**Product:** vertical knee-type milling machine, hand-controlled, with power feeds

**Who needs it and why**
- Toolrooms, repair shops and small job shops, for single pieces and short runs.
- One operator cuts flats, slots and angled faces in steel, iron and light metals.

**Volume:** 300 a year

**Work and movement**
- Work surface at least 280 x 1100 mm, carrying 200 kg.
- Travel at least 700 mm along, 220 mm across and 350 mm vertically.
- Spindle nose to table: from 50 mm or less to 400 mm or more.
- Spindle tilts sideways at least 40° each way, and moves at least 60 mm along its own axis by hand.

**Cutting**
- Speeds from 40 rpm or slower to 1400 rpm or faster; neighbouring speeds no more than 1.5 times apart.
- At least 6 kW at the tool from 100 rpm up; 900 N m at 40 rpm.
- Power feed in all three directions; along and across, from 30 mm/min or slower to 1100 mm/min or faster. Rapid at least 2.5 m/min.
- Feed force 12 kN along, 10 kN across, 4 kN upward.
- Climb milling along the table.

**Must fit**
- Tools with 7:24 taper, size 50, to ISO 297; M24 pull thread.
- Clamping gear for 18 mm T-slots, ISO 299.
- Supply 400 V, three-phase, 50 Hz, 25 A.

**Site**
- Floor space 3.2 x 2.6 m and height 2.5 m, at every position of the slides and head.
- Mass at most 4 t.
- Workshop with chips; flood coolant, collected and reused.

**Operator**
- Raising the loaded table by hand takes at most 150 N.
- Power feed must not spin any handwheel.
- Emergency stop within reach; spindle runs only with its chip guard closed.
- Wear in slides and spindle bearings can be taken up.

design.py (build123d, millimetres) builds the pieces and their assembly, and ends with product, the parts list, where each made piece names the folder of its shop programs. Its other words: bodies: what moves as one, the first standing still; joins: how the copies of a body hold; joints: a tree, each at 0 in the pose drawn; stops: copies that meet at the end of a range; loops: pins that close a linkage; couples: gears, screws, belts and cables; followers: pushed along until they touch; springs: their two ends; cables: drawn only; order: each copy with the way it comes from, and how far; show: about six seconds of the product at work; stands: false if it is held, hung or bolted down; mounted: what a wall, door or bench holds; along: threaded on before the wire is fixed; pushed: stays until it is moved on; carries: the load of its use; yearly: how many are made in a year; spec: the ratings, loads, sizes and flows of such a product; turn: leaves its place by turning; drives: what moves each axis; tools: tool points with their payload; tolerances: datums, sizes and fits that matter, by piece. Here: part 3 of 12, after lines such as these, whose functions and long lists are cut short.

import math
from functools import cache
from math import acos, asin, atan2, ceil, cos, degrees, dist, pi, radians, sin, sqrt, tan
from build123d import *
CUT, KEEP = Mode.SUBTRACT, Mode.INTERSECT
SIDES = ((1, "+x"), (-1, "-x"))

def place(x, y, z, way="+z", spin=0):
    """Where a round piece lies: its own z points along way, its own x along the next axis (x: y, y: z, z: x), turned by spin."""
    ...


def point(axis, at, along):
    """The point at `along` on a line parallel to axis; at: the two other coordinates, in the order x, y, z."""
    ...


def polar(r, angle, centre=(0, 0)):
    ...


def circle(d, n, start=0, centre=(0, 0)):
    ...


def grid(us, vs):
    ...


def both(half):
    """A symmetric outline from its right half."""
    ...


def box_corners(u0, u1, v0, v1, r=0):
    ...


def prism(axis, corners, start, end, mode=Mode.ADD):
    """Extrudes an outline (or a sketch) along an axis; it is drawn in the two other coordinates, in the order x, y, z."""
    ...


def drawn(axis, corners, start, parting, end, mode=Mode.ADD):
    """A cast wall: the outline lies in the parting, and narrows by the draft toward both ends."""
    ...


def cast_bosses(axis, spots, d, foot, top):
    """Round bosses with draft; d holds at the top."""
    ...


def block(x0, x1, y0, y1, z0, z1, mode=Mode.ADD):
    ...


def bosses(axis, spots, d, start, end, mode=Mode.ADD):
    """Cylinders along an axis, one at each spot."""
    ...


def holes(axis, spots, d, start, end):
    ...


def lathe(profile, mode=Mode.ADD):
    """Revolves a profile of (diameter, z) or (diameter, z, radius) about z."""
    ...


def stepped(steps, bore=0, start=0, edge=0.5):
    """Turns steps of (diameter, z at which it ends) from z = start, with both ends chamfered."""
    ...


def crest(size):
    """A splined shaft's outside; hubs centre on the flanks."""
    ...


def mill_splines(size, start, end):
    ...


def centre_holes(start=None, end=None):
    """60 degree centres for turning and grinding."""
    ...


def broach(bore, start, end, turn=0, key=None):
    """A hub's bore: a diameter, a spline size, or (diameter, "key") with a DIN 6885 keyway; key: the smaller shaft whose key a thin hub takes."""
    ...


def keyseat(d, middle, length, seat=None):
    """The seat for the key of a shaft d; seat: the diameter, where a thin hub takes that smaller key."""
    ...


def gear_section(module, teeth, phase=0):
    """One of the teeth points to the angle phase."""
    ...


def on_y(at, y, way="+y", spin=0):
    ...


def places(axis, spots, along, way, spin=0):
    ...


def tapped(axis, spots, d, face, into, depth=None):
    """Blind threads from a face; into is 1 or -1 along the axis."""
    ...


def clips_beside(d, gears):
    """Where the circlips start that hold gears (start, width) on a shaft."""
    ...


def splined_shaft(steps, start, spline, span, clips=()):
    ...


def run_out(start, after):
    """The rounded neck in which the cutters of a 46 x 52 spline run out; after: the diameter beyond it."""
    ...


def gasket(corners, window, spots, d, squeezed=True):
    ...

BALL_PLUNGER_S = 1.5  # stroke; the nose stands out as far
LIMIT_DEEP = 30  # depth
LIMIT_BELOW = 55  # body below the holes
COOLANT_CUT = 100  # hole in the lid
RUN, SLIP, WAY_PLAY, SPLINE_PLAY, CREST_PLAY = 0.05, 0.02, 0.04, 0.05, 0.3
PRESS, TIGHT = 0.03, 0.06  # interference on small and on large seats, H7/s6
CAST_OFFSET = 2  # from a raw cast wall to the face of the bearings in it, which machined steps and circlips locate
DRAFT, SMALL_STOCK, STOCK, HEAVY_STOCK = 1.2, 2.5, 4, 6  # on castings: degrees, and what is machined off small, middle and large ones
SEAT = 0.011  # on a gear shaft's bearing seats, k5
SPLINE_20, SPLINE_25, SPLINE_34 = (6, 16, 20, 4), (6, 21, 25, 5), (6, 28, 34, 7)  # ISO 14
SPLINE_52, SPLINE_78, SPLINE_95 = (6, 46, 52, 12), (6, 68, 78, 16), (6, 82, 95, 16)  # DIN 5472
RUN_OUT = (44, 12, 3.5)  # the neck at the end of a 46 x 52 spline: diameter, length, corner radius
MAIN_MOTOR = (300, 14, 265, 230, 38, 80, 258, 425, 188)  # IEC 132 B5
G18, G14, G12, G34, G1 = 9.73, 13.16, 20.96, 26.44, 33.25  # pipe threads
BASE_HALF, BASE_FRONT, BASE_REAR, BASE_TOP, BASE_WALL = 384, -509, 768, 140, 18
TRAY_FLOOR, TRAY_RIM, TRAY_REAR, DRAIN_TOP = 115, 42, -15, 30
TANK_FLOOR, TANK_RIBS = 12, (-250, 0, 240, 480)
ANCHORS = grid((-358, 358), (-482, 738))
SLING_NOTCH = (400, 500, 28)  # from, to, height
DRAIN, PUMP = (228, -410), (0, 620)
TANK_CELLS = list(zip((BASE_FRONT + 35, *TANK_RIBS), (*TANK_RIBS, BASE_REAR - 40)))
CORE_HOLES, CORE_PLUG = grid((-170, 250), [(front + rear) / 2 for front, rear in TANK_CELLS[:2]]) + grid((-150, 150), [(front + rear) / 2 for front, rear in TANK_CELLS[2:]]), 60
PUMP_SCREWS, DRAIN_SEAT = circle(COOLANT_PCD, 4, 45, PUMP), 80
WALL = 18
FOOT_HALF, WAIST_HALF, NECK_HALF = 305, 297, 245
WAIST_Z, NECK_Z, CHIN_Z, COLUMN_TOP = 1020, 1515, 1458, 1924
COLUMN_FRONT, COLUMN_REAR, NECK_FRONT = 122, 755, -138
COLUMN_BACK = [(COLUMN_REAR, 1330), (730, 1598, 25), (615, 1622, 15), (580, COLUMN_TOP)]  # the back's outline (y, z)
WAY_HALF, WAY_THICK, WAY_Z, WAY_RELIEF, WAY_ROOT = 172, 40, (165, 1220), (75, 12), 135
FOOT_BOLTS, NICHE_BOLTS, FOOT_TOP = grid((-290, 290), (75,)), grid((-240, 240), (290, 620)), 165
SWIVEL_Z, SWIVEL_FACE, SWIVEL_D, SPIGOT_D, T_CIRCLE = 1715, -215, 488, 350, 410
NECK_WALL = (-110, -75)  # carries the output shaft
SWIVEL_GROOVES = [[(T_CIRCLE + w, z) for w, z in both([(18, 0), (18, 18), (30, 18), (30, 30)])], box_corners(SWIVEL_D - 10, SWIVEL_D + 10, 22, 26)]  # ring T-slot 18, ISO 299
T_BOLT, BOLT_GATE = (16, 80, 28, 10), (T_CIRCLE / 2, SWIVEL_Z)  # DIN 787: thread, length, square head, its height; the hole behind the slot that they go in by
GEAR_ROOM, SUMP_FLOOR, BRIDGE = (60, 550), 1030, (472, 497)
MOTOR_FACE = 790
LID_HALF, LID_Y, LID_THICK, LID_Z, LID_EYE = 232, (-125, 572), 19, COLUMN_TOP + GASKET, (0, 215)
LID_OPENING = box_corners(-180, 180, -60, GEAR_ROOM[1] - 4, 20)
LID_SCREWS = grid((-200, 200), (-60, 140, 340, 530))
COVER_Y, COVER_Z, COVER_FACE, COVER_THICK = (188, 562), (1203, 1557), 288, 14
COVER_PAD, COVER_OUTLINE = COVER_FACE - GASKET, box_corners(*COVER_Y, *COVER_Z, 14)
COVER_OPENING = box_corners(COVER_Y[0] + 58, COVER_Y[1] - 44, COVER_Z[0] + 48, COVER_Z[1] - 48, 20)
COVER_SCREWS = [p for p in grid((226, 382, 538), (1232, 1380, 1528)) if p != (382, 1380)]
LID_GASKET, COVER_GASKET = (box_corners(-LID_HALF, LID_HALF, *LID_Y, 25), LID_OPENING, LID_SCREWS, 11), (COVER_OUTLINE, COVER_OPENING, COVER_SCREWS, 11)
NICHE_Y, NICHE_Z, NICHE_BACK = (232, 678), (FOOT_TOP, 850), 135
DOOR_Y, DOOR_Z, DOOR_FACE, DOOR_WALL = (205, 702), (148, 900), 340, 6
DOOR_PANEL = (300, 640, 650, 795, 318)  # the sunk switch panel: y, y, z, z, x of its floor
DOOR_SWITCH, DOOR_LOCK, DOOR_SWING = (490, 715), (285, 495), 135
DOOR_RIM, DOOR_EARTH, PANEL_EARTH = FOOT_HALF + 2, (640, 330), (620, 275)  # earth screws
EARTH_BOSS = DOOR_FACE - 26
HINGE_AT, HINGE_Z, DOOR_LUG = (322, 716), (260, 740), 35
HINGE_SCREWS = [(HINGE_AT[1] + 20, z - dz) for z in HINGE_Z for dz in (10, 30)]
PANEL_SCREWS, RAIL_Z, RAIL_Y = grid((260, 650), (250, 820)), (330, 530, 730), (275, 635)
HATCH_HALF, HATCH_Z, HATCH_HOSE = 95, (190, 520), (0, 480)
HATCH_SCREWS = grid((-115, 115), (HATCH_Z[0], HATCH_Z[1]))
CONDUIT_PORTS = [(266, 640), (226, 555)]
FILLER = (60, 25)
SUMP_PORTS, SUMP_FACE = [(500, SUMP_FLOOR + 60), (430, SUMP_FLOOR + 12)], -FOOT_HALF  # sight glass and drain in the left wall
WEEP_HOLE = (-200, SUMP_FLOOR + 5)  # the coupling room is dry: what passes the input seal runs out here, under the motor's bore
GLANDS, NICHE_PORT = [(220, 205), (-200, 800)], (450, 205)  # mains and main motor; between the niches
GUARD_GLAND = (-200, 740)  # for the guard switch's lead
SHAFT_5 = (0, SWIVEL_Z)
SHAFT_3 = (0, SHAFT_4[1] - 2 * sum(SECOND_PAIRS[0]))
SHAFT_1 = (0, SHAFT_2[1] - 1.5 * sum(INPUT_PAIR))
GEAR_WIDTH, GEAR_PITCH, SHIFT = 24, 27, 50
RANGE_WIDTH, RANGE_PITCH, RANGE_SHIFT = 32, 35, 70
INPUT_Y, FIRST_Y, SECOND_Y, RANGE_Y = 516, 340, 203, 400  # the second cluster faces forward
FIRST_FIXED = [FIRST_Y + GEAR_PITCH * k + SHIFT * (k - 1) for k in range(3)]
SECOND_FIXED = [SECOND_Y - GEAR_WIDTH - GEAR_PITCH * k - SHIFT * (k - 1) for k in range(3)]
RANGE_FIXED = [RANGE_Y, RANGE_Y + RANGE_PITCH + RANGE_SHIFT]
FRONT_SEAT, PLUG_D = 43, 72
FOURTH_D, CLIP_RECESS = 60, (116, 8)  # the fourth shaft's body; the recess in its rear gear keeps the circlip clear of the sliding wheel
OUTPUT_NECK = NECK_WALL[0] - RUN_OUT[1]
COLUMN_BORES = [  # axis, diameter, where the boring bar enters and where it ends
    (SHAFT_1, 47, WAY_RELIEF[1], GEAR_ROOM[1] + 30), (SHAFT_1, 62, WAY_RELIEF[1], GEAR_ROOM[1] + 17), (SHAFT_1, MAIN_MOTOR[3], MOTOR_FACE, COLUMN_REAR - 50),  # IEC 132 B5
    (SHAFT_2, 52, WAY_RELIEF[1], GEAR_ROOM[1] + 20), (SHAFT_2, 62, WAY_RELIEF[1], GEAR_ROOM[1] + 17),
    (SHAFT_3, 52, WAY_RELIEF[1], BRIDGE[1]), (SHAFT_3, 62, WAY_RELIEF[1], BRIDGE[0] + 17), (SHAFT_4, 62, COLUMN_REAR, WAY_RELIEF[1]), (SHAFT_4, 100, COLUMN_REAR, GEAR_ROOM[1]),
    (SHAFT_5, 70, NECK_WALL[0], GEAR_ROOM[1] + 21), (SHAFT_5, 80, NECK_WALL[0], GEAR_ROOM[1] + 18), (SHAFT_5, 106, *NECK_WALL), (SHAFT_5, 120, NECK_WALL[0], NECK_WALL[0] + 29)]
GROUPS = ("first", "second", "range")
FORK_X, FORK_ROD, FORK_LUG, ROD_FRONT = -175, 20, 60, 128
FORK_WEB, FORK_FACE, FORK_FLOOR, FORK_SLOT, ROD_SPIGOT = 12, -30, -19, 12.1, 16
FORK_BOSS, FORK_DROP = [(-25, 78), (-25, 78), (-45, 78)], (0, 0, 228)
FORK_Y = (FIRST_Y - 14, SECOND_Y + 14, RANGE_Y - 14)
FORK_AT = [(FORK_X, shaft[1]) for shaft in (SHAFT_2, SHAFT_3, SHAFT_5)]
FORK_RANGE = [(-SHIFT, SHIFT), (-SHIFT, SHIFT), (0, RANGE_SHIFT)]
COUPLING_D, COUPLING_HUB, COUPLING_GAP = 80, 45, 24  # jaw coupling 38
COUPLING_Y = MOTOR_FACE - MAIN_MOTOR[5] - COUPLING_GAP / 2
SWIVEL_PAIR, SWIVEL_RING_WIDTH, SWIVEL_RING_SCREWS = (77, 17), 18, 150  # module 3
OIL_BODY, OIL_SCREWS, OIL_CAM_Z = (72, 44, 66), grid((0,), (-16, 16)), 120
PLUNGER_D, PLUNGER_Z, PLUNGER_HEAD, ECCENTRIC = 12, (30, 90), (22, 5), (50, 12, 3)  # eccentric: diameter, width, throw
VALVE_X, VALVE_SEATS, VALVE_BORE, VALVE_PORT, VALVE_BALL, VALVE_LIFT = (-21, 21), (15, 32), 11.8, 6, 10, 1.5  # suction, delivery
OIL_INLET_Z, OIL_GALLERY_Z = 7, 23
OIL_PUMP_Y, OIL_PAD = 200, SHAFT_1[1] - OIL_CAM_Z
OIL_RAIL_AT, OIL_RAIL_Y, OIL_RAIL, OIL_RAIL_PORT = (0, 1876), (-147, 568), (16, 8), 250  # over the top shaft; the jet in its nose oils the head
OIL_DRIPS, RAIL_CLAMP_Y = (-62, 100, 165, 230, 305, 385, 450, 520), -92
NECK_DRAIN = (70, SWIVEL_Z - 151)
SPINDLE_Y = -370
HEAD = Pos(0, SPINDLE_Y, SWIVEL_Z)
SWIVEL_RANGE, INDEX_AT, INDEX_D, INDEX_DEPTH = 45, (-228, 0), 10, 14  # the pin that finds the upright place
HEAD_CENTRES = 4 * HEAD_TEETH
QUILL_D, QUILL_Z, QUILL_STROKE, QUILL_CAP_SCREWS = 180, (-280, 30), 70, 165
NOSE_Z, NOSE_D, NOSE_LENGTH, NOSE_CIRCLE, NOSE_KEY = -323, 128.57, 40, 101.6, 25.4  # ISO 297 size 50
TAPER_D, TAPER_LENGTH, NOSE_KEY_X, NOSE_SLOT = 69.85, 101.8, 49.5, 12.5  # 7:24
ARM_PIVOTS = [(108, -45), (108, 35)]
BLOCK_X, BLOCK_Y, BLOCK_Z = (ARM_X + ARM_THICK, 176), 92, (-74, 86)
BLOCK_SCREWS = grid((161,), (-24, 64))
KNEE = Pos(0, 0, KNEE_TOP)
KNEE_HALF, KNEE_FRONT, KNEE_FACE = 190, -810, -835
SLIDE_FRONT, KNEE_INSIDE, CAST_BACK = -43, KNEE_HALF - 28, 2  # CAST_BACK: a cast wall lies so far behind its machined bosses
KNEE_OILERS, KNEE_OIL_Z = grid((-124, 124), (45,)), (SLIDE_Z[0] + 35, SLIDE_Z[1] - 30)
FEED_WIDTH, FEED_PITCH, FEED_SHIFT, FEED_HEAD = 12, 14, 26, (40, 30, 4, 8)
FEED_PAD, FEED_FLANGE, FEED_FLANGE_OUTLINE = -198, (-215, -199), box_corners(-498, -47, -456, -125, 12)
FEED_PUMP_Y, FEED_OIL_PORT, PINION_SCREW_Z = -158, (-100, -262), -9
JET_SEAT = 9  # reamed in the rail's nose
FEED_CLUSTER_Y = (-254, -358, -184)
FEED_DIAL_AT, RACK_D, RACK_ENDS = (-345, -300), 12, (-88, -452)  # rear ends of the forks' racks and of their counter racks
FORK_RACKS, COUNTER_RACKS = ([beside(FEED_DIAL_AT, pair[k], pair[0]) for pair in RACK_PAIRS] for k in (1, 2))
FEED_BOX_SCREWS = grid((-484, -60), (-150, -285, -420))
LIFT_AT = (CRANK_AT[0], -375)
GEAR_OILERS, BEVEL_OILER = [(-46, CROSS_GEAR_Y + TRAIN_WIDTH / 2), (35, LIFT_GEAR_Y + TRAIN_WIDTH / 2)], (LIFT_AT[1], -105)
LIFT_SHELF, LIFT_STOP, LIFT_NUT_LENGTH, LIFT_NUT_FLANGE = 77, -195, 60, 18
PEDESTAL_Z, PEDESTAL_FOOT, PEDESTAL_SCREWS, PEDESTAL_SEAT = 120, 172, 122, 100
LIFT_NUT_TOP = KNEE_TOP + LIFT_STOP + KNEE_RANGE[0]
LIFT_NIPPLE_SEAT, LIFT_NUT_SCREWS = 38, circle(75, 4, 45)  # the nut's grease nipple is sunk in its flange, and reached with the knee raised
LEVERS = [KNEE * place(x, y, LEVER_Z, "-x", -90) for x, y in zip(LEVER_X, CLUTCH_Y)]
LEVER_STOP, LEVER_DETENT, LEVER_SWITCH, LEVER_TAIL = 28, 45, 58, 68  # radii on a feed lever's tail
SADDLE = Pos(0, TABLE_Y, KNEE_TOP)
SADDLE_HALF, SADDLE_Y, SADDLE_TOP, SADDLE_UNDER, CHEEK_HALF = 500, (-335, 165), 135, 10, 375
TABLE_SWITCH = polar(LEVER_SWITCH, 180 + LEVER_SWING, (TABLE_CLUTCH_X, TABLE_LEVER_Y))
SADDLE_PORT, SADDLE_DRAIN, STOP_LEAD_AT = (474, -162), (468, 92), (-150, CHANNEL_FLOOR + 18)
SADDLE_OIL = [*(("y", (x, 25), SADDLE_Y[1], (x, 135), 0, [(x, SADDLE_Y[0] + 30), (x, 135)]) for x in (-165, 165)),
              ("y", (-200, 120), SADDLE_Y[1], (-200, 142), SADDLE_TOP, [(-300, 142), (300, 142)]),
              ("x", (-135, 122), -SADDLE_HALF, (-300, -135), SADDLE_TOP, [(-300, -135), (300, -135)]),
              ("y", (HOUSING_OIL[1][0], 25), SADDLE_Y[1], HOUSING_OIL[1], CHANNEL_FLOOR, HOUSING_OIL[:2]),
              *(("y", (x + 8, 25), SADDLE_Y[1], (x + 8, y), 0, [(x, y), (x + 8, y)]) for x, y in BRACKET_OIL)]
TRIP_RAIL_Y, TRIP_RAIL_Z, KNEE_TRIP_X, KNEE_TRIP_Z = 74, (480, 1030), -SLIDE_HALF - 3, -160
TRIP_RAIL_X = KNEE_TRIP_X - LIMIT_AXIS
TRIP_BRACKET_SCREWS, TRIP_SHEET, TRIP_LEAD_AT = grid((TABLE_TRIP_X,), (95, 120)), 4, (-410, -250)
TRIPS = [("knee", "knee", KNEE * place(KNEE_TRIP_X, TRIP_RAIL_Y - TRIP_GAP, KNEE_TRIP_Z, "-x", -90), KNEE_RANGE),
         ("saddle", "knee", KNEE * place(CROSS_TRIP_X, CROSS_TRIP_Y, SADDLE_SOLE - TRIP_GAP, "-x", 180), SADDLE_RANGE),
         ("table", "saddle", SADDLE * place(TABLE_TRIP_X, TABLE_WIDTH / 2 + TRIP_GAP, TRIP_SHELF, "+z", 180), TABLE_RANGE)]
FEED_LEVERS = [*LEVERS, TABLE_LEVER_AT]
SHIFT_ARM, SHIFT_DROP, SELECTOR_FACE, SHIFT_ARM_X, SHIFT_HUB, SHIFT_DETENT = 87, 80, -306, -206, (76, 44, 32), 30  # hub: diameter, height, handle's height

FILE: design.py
SHIFT_AT = [(y + FORK_LUG + sum(span) / 2, at[1] - drop + way * SHIFT_DROP) for y, span, at, drop, way in zip(FORK_Y, FORK_RANGE, FORK_AT, FORK_DROP, (1, 1, -1))]
SHIFT_SWING = [degrees(asin((high - low) / 2 / SHIFT_ARM)) for low, high in FORK_RANGE]
SHIFT_STEPS = [(-SHIFT_SWING[0], 0, SHIFT_SWING[0]), (-SHIFT_SWING[1], 0, SHIFT_SWING[1]), (0, 2 * SHIFT_SWING[2])]
SHIFT_ARMS = [place(SHIFT_ARM_X, *at, "-x", spin) for at, spin in zip(SHIFT_AT, (90, 90, -90 - SHIFT_SWING[2]))]
SHIFT_HUBS = [at * Pos(0, 0, SHIFT_ARM_X - SELECTOR_FACE) * Rot(0, 0, turn) for at, turn in zip(SHIFT_ARMS, (0, 180, 0))]
SHIFT_SEATS = [at * place(*polar(-SHIFT_DETENT, angle), 0, "-z") for at, steps in zip(SHIFT_HUBS, SHIFT_STEPS) for angle in steps]
SHIFT_BOSS, COVER_SPIGOT = SHIFT_ARM_X - 12.1, box_corners(COVER_Y[0] + 61, COVER_Y[1] - 47, COVER_Z[0] + 51, COVER_Z[1] - 51, 20)

# ---------------------------------------------------------------- feed selector in front of the feed box; only its dial is in sight
FEED_DIAL_D, FEED_DIAL_Y, FEED_STEPS, DIAL_PULL = 125, -672, 18, 54
DISC_D, DISC_Y, DISC_THICK, DISC_HUB = 145, -560, 8, 22
RACK_TIPS, RACK_HOLES, RACK_PINION, RACK_PINION_Y, STUD_D = (3.5, 6), (4, 6.5), 20, -490, 8  # module 1
BELL_D, BELL_Y, BELL_SCREWS = 172, -520, 160
BELL_RIM, BELL_FLOOR = FEED_DIAL_Y - BELL_Y, FEED_DIAL_Y - DISC_Y + DISC_HUB + DIAL_PULL
DISC_NOTCH, DISC_DETENT_Z, DIAL_POINTER = 3, BELL_FLOOR - DISC_HUB + 2, (FEED_DIAL_D / 2 - 2.5, 0)  # pulled out, the disc clicks from step to step; a pin points at the ticks
FEED_FORK_Y = [y - FEED_HEAD[2] - FEED_HEAD[3] / 2 for y in FEED_CLUSTER_Y]
FEED_DIAL = KNEE * on_y(FEED_DIAL_AT, FEED_DIAL_Y, "-y")
RACK_PINIONS = [place((a[0] + b[0]) / 2, RACK_PINION_Y, (a[1] + b[1]) / 2, way) for a, b, way in zip(FORK_RACKS, COUNTER_RACKS, ("-z", "-x", "-x"))]
RACK_TURN = [sign * degrees(2 / RACK_PINION) for sign in (1, -1, 1)]
GUARD_SWITCH = polar(14, 128, ARM_PIVOTS[1])  # the upper arm presses it in unless the guard is down
# Each lever's ball lies in its seat while the clutch is out, and is pressed while it is in, as the table's is.
BALL_SWITCHES = [*((at * Pos(-LEVER_SWITCH, 0, 0), "knee", f"Lever hub-{k}", (0, BALL_PLUNGER_S)) for k, at in enumerate(LEVERS, 1)),
                 (SADDLE * Pos(*TABLE_SWITCH, SADDLE_TOP + 21.5), "saddle", "Lever hub-3", (0.6 - BALL_PLUNGER_S, 0.6)),
                 (HEAD * place(BLOCK_X[0] + 0.6, *GUARD_SWITCH, "-x"), "head", "Guard arm-2", (0.6 - BALL_PLUNGER_S, 0.6))]
OILERS = [*(KNEE * on_y(at, SLIDE_FRONT, "-y") for at in KNEE_OILERS), *(SADDLE * place(*point(axis, at, face), "+-"[face < 0] + axis) for axis, at, face, *_ in SADDLE_OIL),
          *(KNEE * Pos(*at, -0.5) for at in GEAR_OILERS), KNEE * place(KNEE_HALF, *BEVEL_OILER, "+x")]
LIMIT_SWITCHES = [at for _, _, at, _ in TRIPS]
SWITCH_GLANDS = [at * place(0, -LIMIT_BELOW, LIMIT_DEEP / 2, "-y") for at in LIMIT_SWITCHES]
LEAD_GLANDS = [SADDLE * place(*TRIP_LEAD_AT, SADDLE_UNDER, "-z"), on_y(GUARD_GLAND, COLUMN_REAR)]
DRAIN_ELBOW, DRAIN_NIPPLE, RETURN_HOSE = place(*DRAIN, TRAY_FLOOR + DRAIN_TOP, "+z", 62), SADDLE * place(*SADDLE_DRAIN, SADDLE_UNDER, "-z"), 40
HOSE_TAIL = 32.3  # over the barb, for a hose 32 x 4
HOSE_CLIPS = [DRAIN_ELBOW * Location((43, 0, 28), (0, 90, 180)), DRAIN_NIPPLE * Pos(0, 0, 21)]
LEAVES = ("lower", "middle", "upper")
DETENTS = [*((at * Pos(-LEVER_DETENT, 0, 0), on, f"Lever hub-{k}") for k, (at, on) in enumerate(zip(FEED_LEVERS, ("knee", "knee", "saddle")), 1)),
           *((at * place(-SHIFT_DETENT, 0, 0.1, "-z"), f"{name} lever", "Selector cover-1") for at, name in zip(SHIFT_HUBS, GROUPS)),
           (FEED_DIAL * place(8.1, 0, -12, "-x"), "knee", "Selector shaft-1"), (FEED_DIAL * place(DISC_D / 2 + 0.5, 0, DISC_DETENT_Z, "-x"), "knee", "Selector disc-1")]
SCREWS_M6X20 = [
    *places("z", PUMP_SCREWS, BASE_TOP + 10, "+z"),
    *[place(side * (FOOT_HALF + 10), HINGE_AT[1] + 20, z - dz, way) for side, way in SIDES for z in HINGE_Z for dz in (10, 30)],
    *(HEAD * at for at in places("z", circle(QUILL_CAP_SCREWS, 6), QUILL_Z[0] - 12, "-z")),
    *(Pos(LIFT_AT) * at for at in places("z", LIFT_NUT_SCREWS, LIFT_NUT_TOP - LIFT_NUT_FLANGE / 2, "+z"))]
SCREWS_M10X25 = [
    *places("y", circle(SWIVEL_RING_SCREWS, 6, 90, SHAFT_5), NECK_WALL[0] - 7, "-y"),
    *(HEAD * at for at in places("z", grid((-NOSE_KEY_X, NOSE_KEY_X), (0,)), NOSE_Z + 0.5, "-z"))]
SCREWS_M10X40 = [
    *(HEAD * at for at in places("y", BLOCK_SCREWS, BLOCK_Y + 11, "-y")),
    *(KNEE * at for at in places("x", FEED_BOX_SCREWS, FEED_FLANGE[0], "-x"))]


# ================================================================ base and column
def base_casting():
    """The outside, with stock on sole, top and pedestal pad; it is parted at the sole."""
    with BuildPart() as base:
        drawn("z", box_corners(-BASE_HALF - 1, BASE_HALF + 1, BASE_FRONT - 1, BASE_REAR + 1, 20), -STOCK, -STOCK, BASE_TOP + STOCK)
        fillet(base.edges().group_by(Axis.Z)[-1], 12)
        drawn("z", box_corners(TRAY_RIM - BASE_HALF, BASE_HALF - TRAY_RIM, BASE_FRONT + TRAY_RIM, TRAY_REAR, 30), TRAY_FLOOR, BASE_TOP + STOCK, BASE_TOP + STOCK, CUT)
        fillet(base.edges().filter_by_position(Axis.Z, TRAY_FLOOR - 0.1, TRAY_FLOOR + 0.1), 4)
        cast_bosses("z", [LIFT_AT], PEDESTAL_FOOT, TRAY_FLOOR, PEDESTAL_Z + STOCK)
        cast_bosses("z", [DRAIN], DRAIN_SEAT + 20, TRAY_FLOOR, TRAY_FLOOR + STOCK)
    return base.part


def base_tank():
    """The coolant tank: cells between cross ribs, joined by ports"""
    with BuildPart() as tank:
        for front, rear in TANK_CELLS:
            roof = (TRAY_FLOOR if front < TRAY_REAR else BASE_TOP) - BASE_WALL
            prism("z", box_corners(TRAY_RIM - BASE_HALF, BASE_HALF - TRAY_RIM, front + 8, rear - 8, 25), TANK_FLOOR, roof)
        fillet(tank.edges().filter_by(Plane.XY), 6)
        for x in (-150, 150):
            prism("y", box_corners(x - 45, x + 45, TANK_FLOOR + 7, 70, 10), TANK_RIBS[0] - 20, TANK_RIBS[-1] + 20)
        holes("z", FOOT_BOLTS + NICHE_BOLTS, 56, TANK_FLOOR, BASE_TOP)
        holes("z", [LIFT_AT], PEDESTAL_FOOT, TANK_FLOOR, PEDESTAL_Z)
    return tank.part


def sling_notch():
    start, end, height = SLING_NOTCH
    return [(start, -STOCK), (end, -STOCK), (end - 10, height, 12), (start + 10, height, 12)]


def make_base():
    with BuildPart() as base:
        add(base_casting())
        add(base_tank(), mode=CUT)
        block(-2 * BASE_HALF, 2 * BASE_HALF, 2 * BASE_FRONT, 2 * BASE_REAR, 0, BASE_TOP, KEEP)
        holes("z", [LIFT_AT], PEDESTAL_FOOT + 2, PEDESTAL_Z, BASE_TOP)
        holes("z", [DRAIN], DRAIN_SEAT + 22, TRAY_FLOOR, BASE_TOP)
        holes("z", [LIFT_AT], 64, TANK_FLOOR - 2, PEDESTAL_Z)
        tapped("z", circle(PEDESTAL_SCREWS, 4, 45, LIFT_AT), 12, PEDESTAL_Z, -1)
        tapped("z", FOOT_BOLTS + NICHE_BOLTS, 20, BASE_TOP, -1)
        holes("z", ANCHORS, 24, 0, BASE_TOP)
        holes("z", [PUMP], COOLANT_CUT, BASE_TOP - BASE_WALL, BASE_TOP)
        holes("z", PUMP_SCREWS, 6, BASE_TOP - BASE_WALL, BASE_TOP)
        holes("z", [DRAIN], DRAIN_SEAT, TRAY_FLOOR - BASE_WALL, TRAY_FLOOR)
        holes("z", CORE_HOLES, CORE_PLUG, 0, TANK_FLOOR)
        for side in (-1, 1):
            prism("x", sling_notch(), *sorted((side * (BASE_HALF + 2), side * (BASE_HALF - 30))), CUT)
    return base.part


def make_drain_cap():
    """Strainer over the tank, with the socket for the saddle's drain hose."""
    with BuildPart() as cap:
        lathe([(68, -15), (DRAIN_SEAT - 1, -15), (DRAIN_SEAT + TIGHT, -13), (DRAIN_SEAT + TIGHT, 0), (100, 0), (112, 8), (112, 18, 5), (60, DRAIN_TOP), (0, DRAIN_TOP), (0, 16), (68, 8)])
        holes("z", [(0, 0)], G1, 0, DRAIN_TOP)
        holes("z", circle(58, 8, 22.5), 6, 0, DRAIN_TOP)
        for axis in "xy":
            holes(axis, [(0, 5)], 8, -60, 60)
    return cap.part


def column_front(inset=0):
    return both([(FOOT_HALF - inset, BASE_TOP - HEAVY_STOCK), (FOOT_HALF - inset, DOOR_Z[1]), (WAIST_HALF - inset, WAIST_Z), (NECK_HALF - inset, NECK_Z), (NECK_HALF - inset, COLUMN_TOP - inset, 12)])


def column_room(plan, z0, z1):
    """A cored room that keeps the wall to the tapering sides."""
    with BuildPart(mode=Mode.PRIVATE) as room:
        prism("z", plan, z0, z1)
        prism("y", column_front(WALL), NECK_FRONT, COLUMN_REAR, KEEP)
    return room.part


def column_casting():
    """The outside, with stock on foot, top, ways and pads; it is parted at x = 0, and slab cores form its front, back and ends."""
    top, sole = COLUMN_TOP + HEAVY_STOCK, BASE_TOP - HEAVY_STOCK
    with BuildPart() as column:
        prism("y", column_front(), COLUMN_FRONT, COLUMN_REAR)
        prism("x", [(COLUMN_FRONT, sole), (COLUMN_REAR, sole), *COLUMN_BACK, (COLUMN_FRONT, COLUMN_TOP)], -FOOT_HALF, FOOT_HALF, KEEP)
        prism("y", both([(150, CHIN_Z), (NECK_HALF, NECK_Z), (NECK_HALF, COLUMN_TOP, 12)]), NECK_FRONT, COLUMN_FRONT)
        fillet([e for e in column.edges() if abs(e.center().X) > NECK_HALF + 5 and e.center().Y < COLUMN_FRONT + 1], 8)
        prism("z", box_corners(-LID_HALF, LID_HALF, *LID_Y, 25), COLUMN_TOP, top)
        bosses("y", [SHAFT_5], SWIVEL_D, SWIVEL_FACE - HEAVY_STOCK, NECK_FRONT + 10)
        # the breast, the ways and the foot
        prism("z", both([(WAY_ROOT, WAY_RELIEF[1], 6), (WAY_ROOT, 78, 6), (165, 78, 6), (196, COLUMN_FRONT + 1)]), sole, NECK_Z)
        prism("y", both([(WAY_HALF + STOCK, WAY_Z[0]), (WAY_HALF + STOCK, WAY_Z[1], 20)]), -HEAVY_STOCK, WAY_THICK + STOCK)
        block(-WAY_RELIEF[0], WAY_RELIEF[0], -HEAVY_STOCK, WAY_RELIEF[1], *WAY_Z, CUT)
        prism("z", box_corners(-DOOR_FACE, DOOR_FACE, 25, DOOR_Y[0] - 10, 20), sole, FOOT_TOP)
        # pads for the knee's trip dogs, the side covers and the motor
        block(TRIP_RAIL_X - 16, TRIP_RAIL_X + 16, TRIP_RAIL_Y - STOCK, COLUMN_FRONT, *TRIP_RAIL_Z)
        for side in (-1, 1):
            drawn("x", COVER_OUTLINE, *sorted((side * (NECK_HALF - 5), side * (NECK_HALF - 5), side * (COVER_PAD + STOCK))))
        bosses("y", [SHAFT_1], MAIN_MOTOR[0] + 10, COLUMN_REAR - 10, MOTOR_FACE + STOCK)
        cast_bosses("x", SUMP_PORTS, 48, SUMP_FACE + 22, SUMP_FACE)
    return column.part


def column_rooms():
    """Gear room, neck, coupling room, pump room and two switchgear niches, with their openings"""
    inside, top, sole = COLUMN_FRONT + WALL, COLUMN_TOP + HEAVY_STOCK, BASE_TOP - HEAVY_STOCK
    with BuildPart() as rooms:
        add(column_room(both([(108, GEAR_ROOM[0] + CAST_OFFSET, 10), (108, 106, 10), (150, 106, 10), (190, inside, 10), (300, inside), (300, GEAR_ROOM[1])]), SUMP_FLOOR, COLUMN_TOP))
        prism("y", both([(140, 1590), (NECK_HALF - WALL, 1590), (NECK_HALF - WALL, COLUMN_TOP - WALL, 12)]), NECK_WALL[1], inside)
        prism("y", both([(140, CHIN_Z + WALL, 10), (NECK_HALF - WALL, NECK_Z + 15, 10), (NECK_HALF - WALL, 1600)]), NECK_WALL[1], WAY_RELIEF[1])
        for side in (-1, 1):  # the oil's way back from the neck
            prism("y", box_corners(*sorted((side * 55, side * 95)), CHIN_Z + WALL + 2, 1560, 10), 0, GEAR_ROOM[0] + 10)
        add(column_room(box_corners(-300, 300, GEAR_ROOM[1] + 30, COLUMN_REAR - 45), SUMP_FLOOR, 1570))
        add(column_room(box_corners(-300, 300, COLUMN_REAR - 50, COLUMN_REAR - WALL - 4), SUMP_FLOOR, COLUMN_BACK[0][1] + 50))
        add(column_room(box_corners(-300, 300, inside, COLUMN_REAR - WALL), NICHE_Z[1] + WALL, SUMP_FLOOR - WALL))
        prism("z", box_corners(WALL - NICHE_BACK, NICHE_BACK - WALL, WAY_THICK + 5, COLUMN_REAR - WALL, 20), sole, SUMP_FLOOR - WALL)
        prism("z", LID_OPENING, COLUMN_TOP - 2 * WALL, top)
        prism("x", COVER_OPENING, -COVER_PAD - STOCK, COVER_PAD + STOCK)
        prism("y", box_corners(-HATCH_HALF, HATCH_HALF, *HATCH_Z, 20), COLUMN_REAR - 50, COLUMN_REAR)
        bosses("y", [SHAFT_5], SPIGOT_D - 2 * HEAVY_STOCK, SWIVEL_FACE - HEAVY_STOCK, NECK_WALL[0] - STOCK)
        bosses("y", [SHAFT_1], MAIN_MOTOR[3] - 2 * HEAVY_STOCK, COLUMN_REAR - 50, MOTOR_FACE + STOCK)
        prism("y", box_corners(BOLT_GATE[0] - 17, BOLT_GATE[0] + 17, BOLT_GATE[1] - 18, BOLT_GATE[1] + 18, 5), SWIVEL_FACE + 28, NECK_WALL[1] + 5)
        for side in (-1, 1):
            prism("x", box_corners(*NICHE_Y, *NICHE_Z, 15), *sorted((side * NICHE_BACK, side * FOOT_HALF)))
            prism("x", box_corners(inside, COLUMN_REAR - WALL - 10, *NICHE_Z, 12), *sorted((side * NICHE_BACK, side * (FOOT_HALF - WALL))))
            block(side * (FOOT_HALF - WALL), side * FOOT_HALF, NICHE_Y[0], NICHE_Y[0] + 15, DOOR_LOCK[1] - 20, DOOR_LOCK[1] + 20, CUT)  # the door lock's keeper
        # the third shaft's bridge, the fork rods' lugs, bosses under the lid's screws and the oil pump's pad
        prism("z", both([(130, BRIDGE[0], 15), (130, GEAR_ROOM[1]), (108, GEAR_ROOM[1]), (108, BRIDGE[1], 5)]), SHAFT_3[1] - 45, SHAFT_3[1] + 45, CUT)
        for at in FORK_AT:
            block(-NECK_HALF + 10 if at[1] > NECK_Z else -195, FORK_X + 22, 100, ROD_FRONT, at[1] - 22, at[1] + 22, CUT)
        holes("z", LID_SCREWS, 28, COLUMN_TOP - 32, COLUMN_TOP)
        prism("z", box_corners(-38, 38, OIL_PUMP_Y - 26, OIL_PUMP_Y + 26, 6), SUMP_FLOOR, OIL_PAD + SMALL_STOCK, CUT)
    return rooms.part


def make_column():
    with BuildPart() as column:
        add(column_casting())
        add(column_rooms(), mode=CUT)
        # foot, swivel and motor faces, top, ways and pads
        block(-DOOR_FACE - 1, DOOR_FACE + 1, SWIVEL_FACE, MOTOR_FACE, BASE_TOP, SWIVEL_Z + SWIVEL_D, KEEP)
        block(-NECK_HALF, NECK_HALF, LID_Y[0] - 1, LID_Y[1] + 1, COLUMN_TOP, COLUMN_TOP + HEAVY_STOCK, CUT)
        block(-FOOT_HALF, FOOT_HALF, -HEAVY_STOCK, 0, *WAY_Z, CUT)
        block(-40, 40, OIL_PUMP_Y - 28, OIL_PUMP_Y + 28, OIL_PAD, OIL_PAD + STOCK, CUT)
        for side in (-1, 1):
            prism("z", way_edge(side), *WAY_Z, CUT)
            block(side * COVER_PAD, side * FOOT_HALF, *COVER_Y, *COVER_Z, CUT)
            holes("x", [NICHE_PORT], 50, side * 100, side * NICHE_BACK)
            tapped("x", COVER_SCREWS, 10, side * COVER_PAD, -side, 23)
            holes("x", [*PANEL_SCREWS, PANEL_EARTH], 6, side * NICHE_BACK, side * (NICHE_BACK - WALL))
            tapped("x", HINGE_SCREWS, 6, side * FOOT_HALF, -side)
            holes("x", RAIL_SCREWS, 8, side * NICHE_BACK, side * (NICHE_BACK - 3))  # room for the screws' tips
        # swivel face: recess for the head's spigot, ring T-groove, and the groove round the rim
        holes("y", [SHAFT_5], SPIGOT_D, SWIVEL_FACE, NECK_WALL[0])
        holes("y", [(INDEX_AT[0], SWIVEL_Z)], INDEX_D, SWIVEL_FACE, SWIVEL_FACE + INDEX_DEPTH + 2)
        prism("y", [(x, SWIVEL_Z + z) for x, z in swivel_tick(SWIVEL_D, 0)], SWIVEL_FACE, SWIVEL_FACE + 10, CUT)
        with Locations(on_y(SHAFT_5, SWIVEL_FACE)):
            add(swivel_grooves(), mode=CUT)
        tapped("y", circle(SWIVEL_RING_SCREWS, 6, 90, SHAFT_5), 10, NECK_WALL[0], 1)
        with BuildPart(mode=CUT):
            for at, d, start, end in COLUMN_BORES:
                bosses("y", [at], d, start, end)
        tapped("y", circle(MAIN_MOTOR[2], 4, 45, SHAFT_1), 12, MOTOR_FACE, -1)
        holes("y", FORK_AT, FORK_ROD, ROD_FRONT + 2, COLUMN_REAR)
        holes("y", FORK_AT, ROD_SPIGOT, ROD_FRONT - 15, ROD_FRONT + 10)
        holes("z", FOOT_BOLTS + NICHE_BOLTS, 22, BASE_TOP, FOOT_TOP)
        tapped("z", LID_SCREWS, 10, COLUMN_TOP, -1, 23)
        tapped("y", HATCH_SCREWS, 6, COLUMN_REAR, -1)
        holes("y", GLANDS, 25, COLUMN_REAR - 30, COLUMN_REAR)
        holes("y", [GUARD_GLAND], 12, COLUMN_REAR - 30, COLUMN_REAR)
        holes("y", CONDUIT_PORTS, 25, COLUMN_FRONT, COLUMN_FRONT + WALL)
        block(TRIP_RAIL_X - 20, TRIP_RAIL_X + 20, TRIP_RAIL_Y - STOCK, TRIP_RAIL_Y, *TRIP_RAIL_Z, CUT)
        prism("z", knee_dog_slot(), *TRIP_RAIL_Z, CUT)
        # oil: sight glass and drain, the pump's screws, the rail with its set screw, and the way back from the head
        holes("x", SUMP_PORTS, G34, SUMP_FACE, SUMP_FACE + 40)
        holes("y", [WEEP_HOLE], 8, COLUMN_REAR - 30, COLUMN_REAR)
        tapped("z", [(x, OIL_PUMP_Y + y) for x, y in OIL_SCREWS], 6, OIL_PAD, -1, 16)
        holes("y", [OIL_RAIL_AT], OIL_RAIL[0] + 0.25, NECK_WALL[0], OIL_RAIL_Y[1])
        holes("z", [(0, RAIL_CLAMP_Y)], 10, OIL_RAIL_AT[1], OIL_RAIL_AT[1] + 26)
        holes("z", [(0, RAIL_CLAMP_Y)], 11, OIL_RAIL_AT[1] + 26, COLUMN_TOP)
        holes("y", [NECK_DRAIN], 14, *NECK_WALL)
    return column.part


def way_edge(side):
    """What is milled off the edge and the back of a way."""
    out, rear = WAY_HALF + 2 * STOCK, WAY_THICK + 2 * STOCK
    return [(side * x, y) for x, y in ((WAY_HALF, -1), (out, -1), (out, rear), (WAY_ROOT, rear), (WAY_ROOT, WAY_THICK), (WAY_HALF, WAY_THICK))]


def swivel_grooves():
    with BuildPart(mode=Mode.PRIVATE) as grooves:
        for profile in SWIVEL_GROOVES:
            lathe(profile)
    return grooves.part


def lid_casting():
    with BuildPart() as lid:
        drawn("z", box_corners(-LID_HALF, LID_HALF, *LID_Y, 25), -STOCK, -STOCK, LID_THICK)
        fillet(lid.edges().group_by(Axis.Z)[-1], 12)
        prism("x", [(LID_Y[1] - 190, LID_THICK), (LID_Y[1], LID_THICK), (LID_Y[1], 9)], -LID_HALF, LID_HALF, CUT)
        drawn("z", box_corners(-170, 170, -50, LID_Y[1] - 190, 20), -STOCK, -STOCK, 6, CUT)
        fillet(lid.edges().filter_by_position(Axis.Z, 5.9, 6.1), 4)
    return lid.part


def make_column_lid():
    with BuildPart() as lid:
        add(lid_casting())
        split(bisect_by=Plane.XY)
        holes("z", LID_SCREWS, 11, 0, LID_THICK)
        holes("z", LID_SCREWS, 18, 6, LID_THICK)
        holes("z", [FILLER], G34, 0, LID_THICK)
        holes("z", [LID_EYE], 10, 0, LID_THICK)  # for an eye bolt, shut by a set screw
    return lid.part


def make_lid_gasket():
    return gasket(*LID_GASKET)


def make_cover_gasket():
    return gasket(*COVER_GASKET)

def breather():
    with BuildPart() as cap:
        stepped([(G34, 0), (32, 10), (20, 44), (32, 66)], start=-12, edge=2)
    return cap.part


def cover_casting():
    with BuildPart() as cover:
        drawn("x", COVER_OUTLINE, -STOCK, -STOCK, COVER_THICK)
        fillet(cover.edges().group_by(Axis.X)[-1], 5)
    return cover.part


def make_side_cover():
    with BuildPart() as cover:
        add(cover_casting())
        split(bisect_by=Plane.YZ)
        holes("x", COVER_SCREWS, 11, 0, COVER_THICK)
        holes("x", COVER_SCREWS, 20, 5, COVER_THICK)
    return cover.part


def door_casting():
    """The right door as cast: a pan with a sloping top, a sunk switch panel, two hinge lugs and an earth boss, parted at its rim."""
    y0, y1, z0, z1, floor = DOOR_PANEL
    rim, w = DOOR_RIM - STOCK, DOOR_WALL
    with BuildPart() as pan:
        drawn("x", box_corners(*DOOR_Y, *DOOR_Z), rim, rim, DOOR_FACE)
        fillet(pan.edges().group_by(Axis.X)[-1].filter_by(Axis.Z), 13)
        prism("y", [(rim, DOOR_Z[0] - 1), (DOOR_FACE, DOOR_Z[0] + 2, 6), (DOOR_FACE, DOOR_Z[1] - 20, 10), (rim, DOOR_Z[1])], *DOOR_Y, KEEP)
        drawn("x", box_corners(DOOR_Y[0] + w + 2, DOOR_Y[1] - w - 2, DOOR_Z[0] + w + 2, DOOR_Z[1] - 25, 10), rim, rim, DOOR_FACE - w, CUT)
        drawn("x", box_corners(y0 - w, y1 + w, z0 - w, z1 + w, 6), floor - w, DOOR_FACE - w, DOOR_FACE - w)
        cast_bosses("x", [DOOR_EARTH], 18, DOOR_FACE - w, EARTH_BOSS - SMALL_STOCK)
        fillet(pan.faces().filter_by(Plane.YZ).filter_by_position(Axis.X, DOOR_FACE - w - 0.1, DOOR_FACE - w + 0.1).edges(), 4)
        with BuildPart(mode=CUT):
            drawn("x", box_corners(y0, y1, z0 - 1, z1 + 1), floor, DOOR_FACE, DOOR_FACE)
            prism("y", [(DOOR_FACE, z0), (floor, z0 + 16, 4), (floor, z1 - 4, 4), (DOOR_FACE, z1)], y0, y1, KEEP)
        for z in HINGE_Z:
            bosses("z", [HINGE_AT], 22, z, z + DOOR_LUG)
            block(HINGE_AT[0] - 8, HINGE_AT[0] + 8, DOOR_Y[1] - 4, HINGE_AT[1], z, z + DOOR_LUG)
    return pan.part


def door(side):
    """side: 1 right, -1 left."""
    with BuildPart() as pan:
        add(door_casting())
        split(bisect_by=Plane.YZ.offset(DOOR_RIM))
        holes("x", [DOOR_EARTH], 24, DOOR_RIM, EARTH_BOSS)
        tapped("x", [DOOR_EARTH], 6, EARTH_BOSS, 1)
        holes("z", [HINGE_AT], 10.2, *DOOR_Z)
        holes("x", [DOOR_LOCK, *([DOOR_SWITCH] if side > 0 else [*DOOR_BUTTONS, DOOR_STOP])], 22.5, DOOR_RIM, DOOR_FACE)
        if side < 0:
            mirror(about=Plane.YZ, mode=Mode.REPLACE)
    return pan.part


def door_seal():
    """Foam strip 6 x 3 on the door's rim, squeezed to 2"""
    with BuildPart() as seal:
        for inset, mode in ((1, Mode.ADD), (7, CUT)):
            prism("x", box_corners(DOOR_Y[0] + inset, DOOR_Y[1] - inset, DOOR_Z[0] + inset, DOOR_Z[1] - 12 - inset, 10 - inset), 0, DOOR_RIM - FOOT_HALF, mode)
    return seal.part


DOOR_BUTTONS = [(DOOR_PANEL[0] + 45 + 52 * k, DOOR_SWITCH[1] + 10) for k in range(4)]  # inch, stop, spindle direction, coolant
DOOR_STOP = (DOOR_PANEL[1] - 65, DOOR_SWITCH[1] + 10)  # the second emergency stop


def make_hinge_block():
    """Carries a door's pin; z = 0 is the middle of its height, and x = 0 lies on the column."""
    reach = HINGE_AT[0] - FOOT_HALF
    with BuildPart() as hinge:
        prism("z", [(0, -10), (reach + 10, -10, 9), (reach + 10, 10, 9), (10, 10, 5), (10, 30), (0, 30)], -20, 20)
        holes("z", [(reach, 0)], 10, -20, 20)
        holes("x", [(20, -10), (20, 10)], 6.6, 0, 10)
    return hinge.part


def lock_body():
    with BuildPart() as lock:
        stepped([(22, 0), (44, 5)], 14.1, start=-18)
    return lock.part


def lock_cam():
    """Knob and spindle of a quarter-turn lock; it turns only with the key in its cylinder."""
    with BuildPart() as cam:
        stepped([(20, -18.1), (14, 5.1), (26, 24)], start=-LOCK_GRIP, edge=1.5)
        tapped("z", [(0, 0)], 6, -LOCK_GRIP, 1)
        lathe(box_corners(14, 15, 23, 24), CUT)
        block(-4, 4, -1, 1, 8, 24, CUT)
    return cam.part


LOCK_GRIP = DOOR_FACE - FOOT_HALF + WALL + 0.1


def isolator():
    with BuildPart() as switch:
        block(-30, 30, -30, 30, -DOOR_WALL - 70, -DOOR_WALL)
        stepped([(22, 10)], start=-DOOR_WALL - 1)
    return switch.part


def isolator_knob():
    with BuildPart() as knob:
        stepped([(64, 6), (44, 14)])
        prism("z", box_corners(-7, 7, -30, 30, 5), 14, 32)
        holes("z", [(0, 0)], 22, 0, 12)
    return knob.part


def make_pump_hatch():
    with BuildPart() as hatch:
        prism("y", box_corners(-HATCH_HALF - 35, HATCH_HALF + 35, HATCH_Z[0] - 18, HATCH_Z[1] + 18, 10), 0, 2)
        holes("y", HATCH_SCREWS, 6.6, 0, 2)
        holes("y", [HATCH_HOSE], 25, 0, 2)
        for k in range(9):
            prism("y", box_corners(-70, 70, HATCH_Z[0] + 30 + 24 * k, HATCH_Z[0] + 36 + 24 * k, 2), 0, 2, CUT)
    return hatch.part


RAIL_SCREWS = grid((RAIL_Y[0] + 8, RAIL_Y[1] - 8), RAIL_Z)


def make_switchgear_panel():
    with BuildPart() as panel:
        prism("x", box_corners(NICHE_Y[0] + 17, NICHE_Y[1] - 17, 235, NICHE_Z[1] - 15, 5), 0, 3)
        holes("x", [*PANEL_SCREWS, PANEL_EARTH], 6.6, 0, 3)
        holes("x", RAIL_SCREWS, 5, 0, 3)
    return panel.part


def din_rail(length):
    """Top-hat rail 35 x 7.5 along x, on z = 0."""
    half = length / 2
    with BuildPart() as rail:
        prism("x", both([(13.5, 0), (13.5, 6.5), (17.5, 6.5), (17.5, 7.5), (12.5, 7.5), (12.5, 1)]), -half, half)
        holes("z", [(8 - half, 0), (half - 8, 0)], 5.5, 0, 1)
    return rail.part


@cache
def rail_device(width, height, depth):
    """A breaker, contactor, supply or terminal row, clipped on the rail."""
    with BuildPart() as device:
        prism("x", both([(height / 2, 3), (height / 2, 0.7 * depth), (22.5, 0.7 * depth), (22.5, depth)]), -width / 2, width / 2)
        prism("x", both([(17, 3), (17, 6.5), (17.5, 6.5), (17.5, 7.5)]), -width / 2, width / 2, CUT)
        holes("z", grid((-width / 3, 0, width / 3), (7 - height / 2, height / 2 - 7)), 6, 0.7 * depth - 6, 0.7 * depth)
    return device.part


def rail_lead(side, row, y, reach, leaving=True):
    """A wire's end on a device's upper (reach > 0) or lower terminals."""
    return ("frame", (side * (NICHE_BACK + 35), y, RAIL_Z[row] + reach), (0, 0, 1 if (reach > 0) == leaving else -1))


def rail_link(side, row, start, end, reach):
    """A loop of wire from one device's upper terminals to those of the next on its rail."""
    return [rail_lead(side, row, start + 8, reach[0]), ("frame", (side * (NICHE_BACK + 35), (start + end) / 2, RAIL_Z[row] + max(reach) + 24), (0, 1, 0)), rail_lead(side, row, end - 8, reach[1], False)]


def on_rail(side, row, y):
    return place(side * (NICHE_BACK + 3), y, RAIL_Z[row], "+x" if side > 0 else "-x")


# ================================================================ speed gearbox
ECCENTRIC_CLIPS = [clips_beside(d, [(y - ECCENTRIC[1] / 2, ECCENTRIC[1])]) for d, y in ((34, OIL_PUMP_Y), (20, FEED_PUMP_Y))]
SPEED_CLIPS = [clips_beside(34, [(INPUT_Y, GEAR_WIDTH)]), clips_beside(34, [(INPUT_Y, GEAR_WIDTH)]), clips_beside(34, [(y, GEAR_WIDTH) for y in FIRST_FIXED])]
FOURTH_CLIPS = {52: clips_beside(52, [(y, GEAR_WIDTH) for y in SECOND_FIXED]), 95: clips_beside(95, [(RANGE_FIXED[1] + CLIP_RECESS[1], RANGE_WIDTH - CLIP_RECESS[1])])}


def speed_shaft(wall, clips):
    return splined_shaft([(25 + SEAT, GEAR_ROOM[0]), (crest(SPLINE_34), wall), (25 + SEAT, wall + 17)], FRONT_SEAT, SPLINE_34, (GEAR_ROOM[0], wall), clips)


def make_input_shaft():
    end = COUPLING_Y - COUPLING_GAP / 2
    with BuildPart() as shaft:
        add(splined_shaft([(25 + SEAT, GEAR_ROOM[0]), (crest(SPLINE_34), GEAR_ROOM[1]), (25 + SEAT, end)], FRONT_SEAT, SPLINE_34, GEAR_ROOM, SPEED_CLIPS[0] + ECCENTRIC_CLIPS[0]))
        keyseat(25, end - 23, 36)
    return shaft.part


def make_output_shaft():
    tip, seat, slide = SPINDLE_Y + HEAD_CENTRES + 64, NECK_WALL[0], RANGE_Y - 40
    with BuildPart() as shaft:
        stepped([(crest(SPLINE_52), seat - 1), (55 + SEAT, seat + 29), (65, seat + 40), (RUN_OUT[0], slide), (crest(SPLINE_52), GEAR_ROOM[1]), (40 + SEAT, GEAR_ROOM[1] + 18)], start=tip, edge=1)
        run_out(OUTPUT_NECK, 55)
        centre_holes(end=GEAR_ROOM[1] + 18)
        mill_splines(SPLINE_52, tip, OUTPUT_NECK + RUN_OUT[2])
        mill_splines(SPLINE_52, slide, GEAR_ROOM[1])
        tapped("z", [(0, 0)], 12, tip, 1, 40)
    return shaft.part


def make_shaft_plug():
    with BuildPart() as plug:
        stepped([(PLUG_D, 0), (62 + TIGHT, FRONT_SEAT - WAY_RELIEF[1])], start=-4, edge=1)
        holes("z", [(0, 0)], 52, 24, FRONT_SEAT)
        holes("z", [(0, 0)], 36, -4, -1)
        tapped("z", [(0, 0)], 10, -1, 1, 12)  # for the puller
    return plug.part


def coupling_hub(bore):
    """The claws' middle is z = 0."""
    with BuildPart() as hub:
        stepped([(COUPLING_D, COUPLING_GAP / 2 + COUPLING_HUB)], start=COUPLING_GAP / 2)
        with Locations((0, 0, 1.5)), PolarLocations(30, 4, 22.5):
            Cylinder(8, COUPLING_GAP - 3)
        broach((bore, "key"), COUPLING_GAP / 2, COUPLING_GAP + COUPLING_HUB)
    return hub.part


def coupling_spider():
    with BuildPart() as spider:
        Cylinder(COUPLING_D / 2 - 0.5, COUPLING_GAP)
        holes("z", circle(60, 8, 22.5), 16, -COUPLING_GAP, COUPLING_GAP)
        holes("z", [(0, 0)], 38, -COUPLING_GAP, COUPLING_GAP)
    return spider.part


def make_rear_shaft_plug():
    with BuildPart() as plug:
        stepped([(100 + TIGHT, 13)], edge=1)
        holes("z", [(0, 0)], 88, 0, 4)
    return plug.part


def make_swivel_ring_gear():
    """Holds the output shaft's bearing; the head's pinion rolls on its teeth."""
    with BuildPart() as ring:
        prism("z", gear_section(3, SWIVEL_PAIR[0]), 0, SWIVEL_RING_WIDTH)
        holes("z", [(0, 0)], 106, 0, SWIVEL_RING_WIDTH)
        holes("z", circle(SWIVEL_RING_SCREWS, 6), 11, 0, SWIVEL_RING_WIDTH)
        holes("z", circle(SWIVEL_RING_SCREWS, 6), 18, 0, SWIVEL_RING_WIDTH - 7)
    return ring.part


# ================================================================ oil pumps
def make_oil_pump_body():
    """Oil passes the strainer and the suction ball, crosses under the plunger, and leaves over the delivery ball."""
    length, width, height = OIL_BODY
    with BuildPart() as body:
        block(-length / 2, length / 2, -width / 2, width / 2, 0, height)
        holes("z", [(0, 0)], PLUNGER_D, OIL_GALLERY_Z - 4, height)
        holes("z", OIL_SCREWS, 6.6, 0, height)
        for x, port, seat, feed in zip(VALVE_X, (14, G14), VALVE_SEATS, (OIL_INLET_Z, OIL_GALLERY_Z)):
            tapped("z", [(x, 0)], port, height, -1, 14)
            holes("z", [(x, 0)], VALVE_BORE, seat, height)
            holes("z", [(x, 0)], VALVE_PORT, feed - 3, seat)
        tapped("x", [(0, OIL_INLET_Z)], G18, -length / 2, 1, 7)
        holes("x", [(0, OIL_INLET_Z)], 5, -length / 2, VALVE_X[0])
        tapped("x", [(0, OIL_GALLERY_Z)], 6, length / 2, -1, 8)
        holes("x", [(0, OIL_GALLERY_Z)], 5, VALVE_X[0], length / 2)
    return body.part


def make_oil_plunger():
    with BuildPart() as plunger:
        stepped([(PLUNGER_D - SLIP, PLUNGER_Z[1] - 2), (PLUNGER_D - 1, PLUNGER_Z[1]), (PLUNGER_HEAD[0], PLUNGER_Z[1] + PLUNGER_HEAD[1])], start=PLUNGER_Z[0])
    return plunger.part


def eccentric(spline):
    d, width, throw = ECCENTRIC
    with BuildPart() as cam:
        bosses("z", [(0, throw)], d, -width / 2, width / 2)
        broach(spline, -width, width)
    return cam.part


def make_column_eccentric():
    return eccentric(SPLINE_34)


def make_knee_eccentric():
    return eccentric(SPLINE_20)


def make_oil_rail():
    """Tube 16 x 4, with the head's jet in front and a plug behind; its +x is up."""
    with BuildPart() as rail:
        lathe(box_corners(*OIL_RAIL[::-1], *OIL_RAIL_Y))
        holes("x", [(0, y) for y in OIL_DRIPS], 1.5, -OIL_RAIL[0], 0)
        holes("y", [(0, OIL_RAIL_PORT)], 6, 0, OIL_RAIL[0])
        holes("z", [(0, 0)], JET_SEAT, OIL_RAIL_Y[0], OIL_RAIL_Y[0] + 12)
        tapped("z", [(0, 0)], 10, OIL_RAIL_Y[1], -1, 13)
    return rail.part


def make_head_oil_jet():
    """In the rail's nose, +x up. One hole plays forward into the head shaft's upper bearing, the other down on the teeth of the head gear and of the bevels below it"""
    with BuildPart() as jet:
        stepped([(JET_SEAT + PRESS, 0), (OIL_RAIL[0] - 1, 6)], start=-10)
        holes("z", [(0, 0)], 4, -10, 4.5)
        holes("z", [(0, 0)], 1.5, 0, 6)
        holes("x", [(0, 3)], 2, -OIL_RAIL[0], 0)
    return jet.part
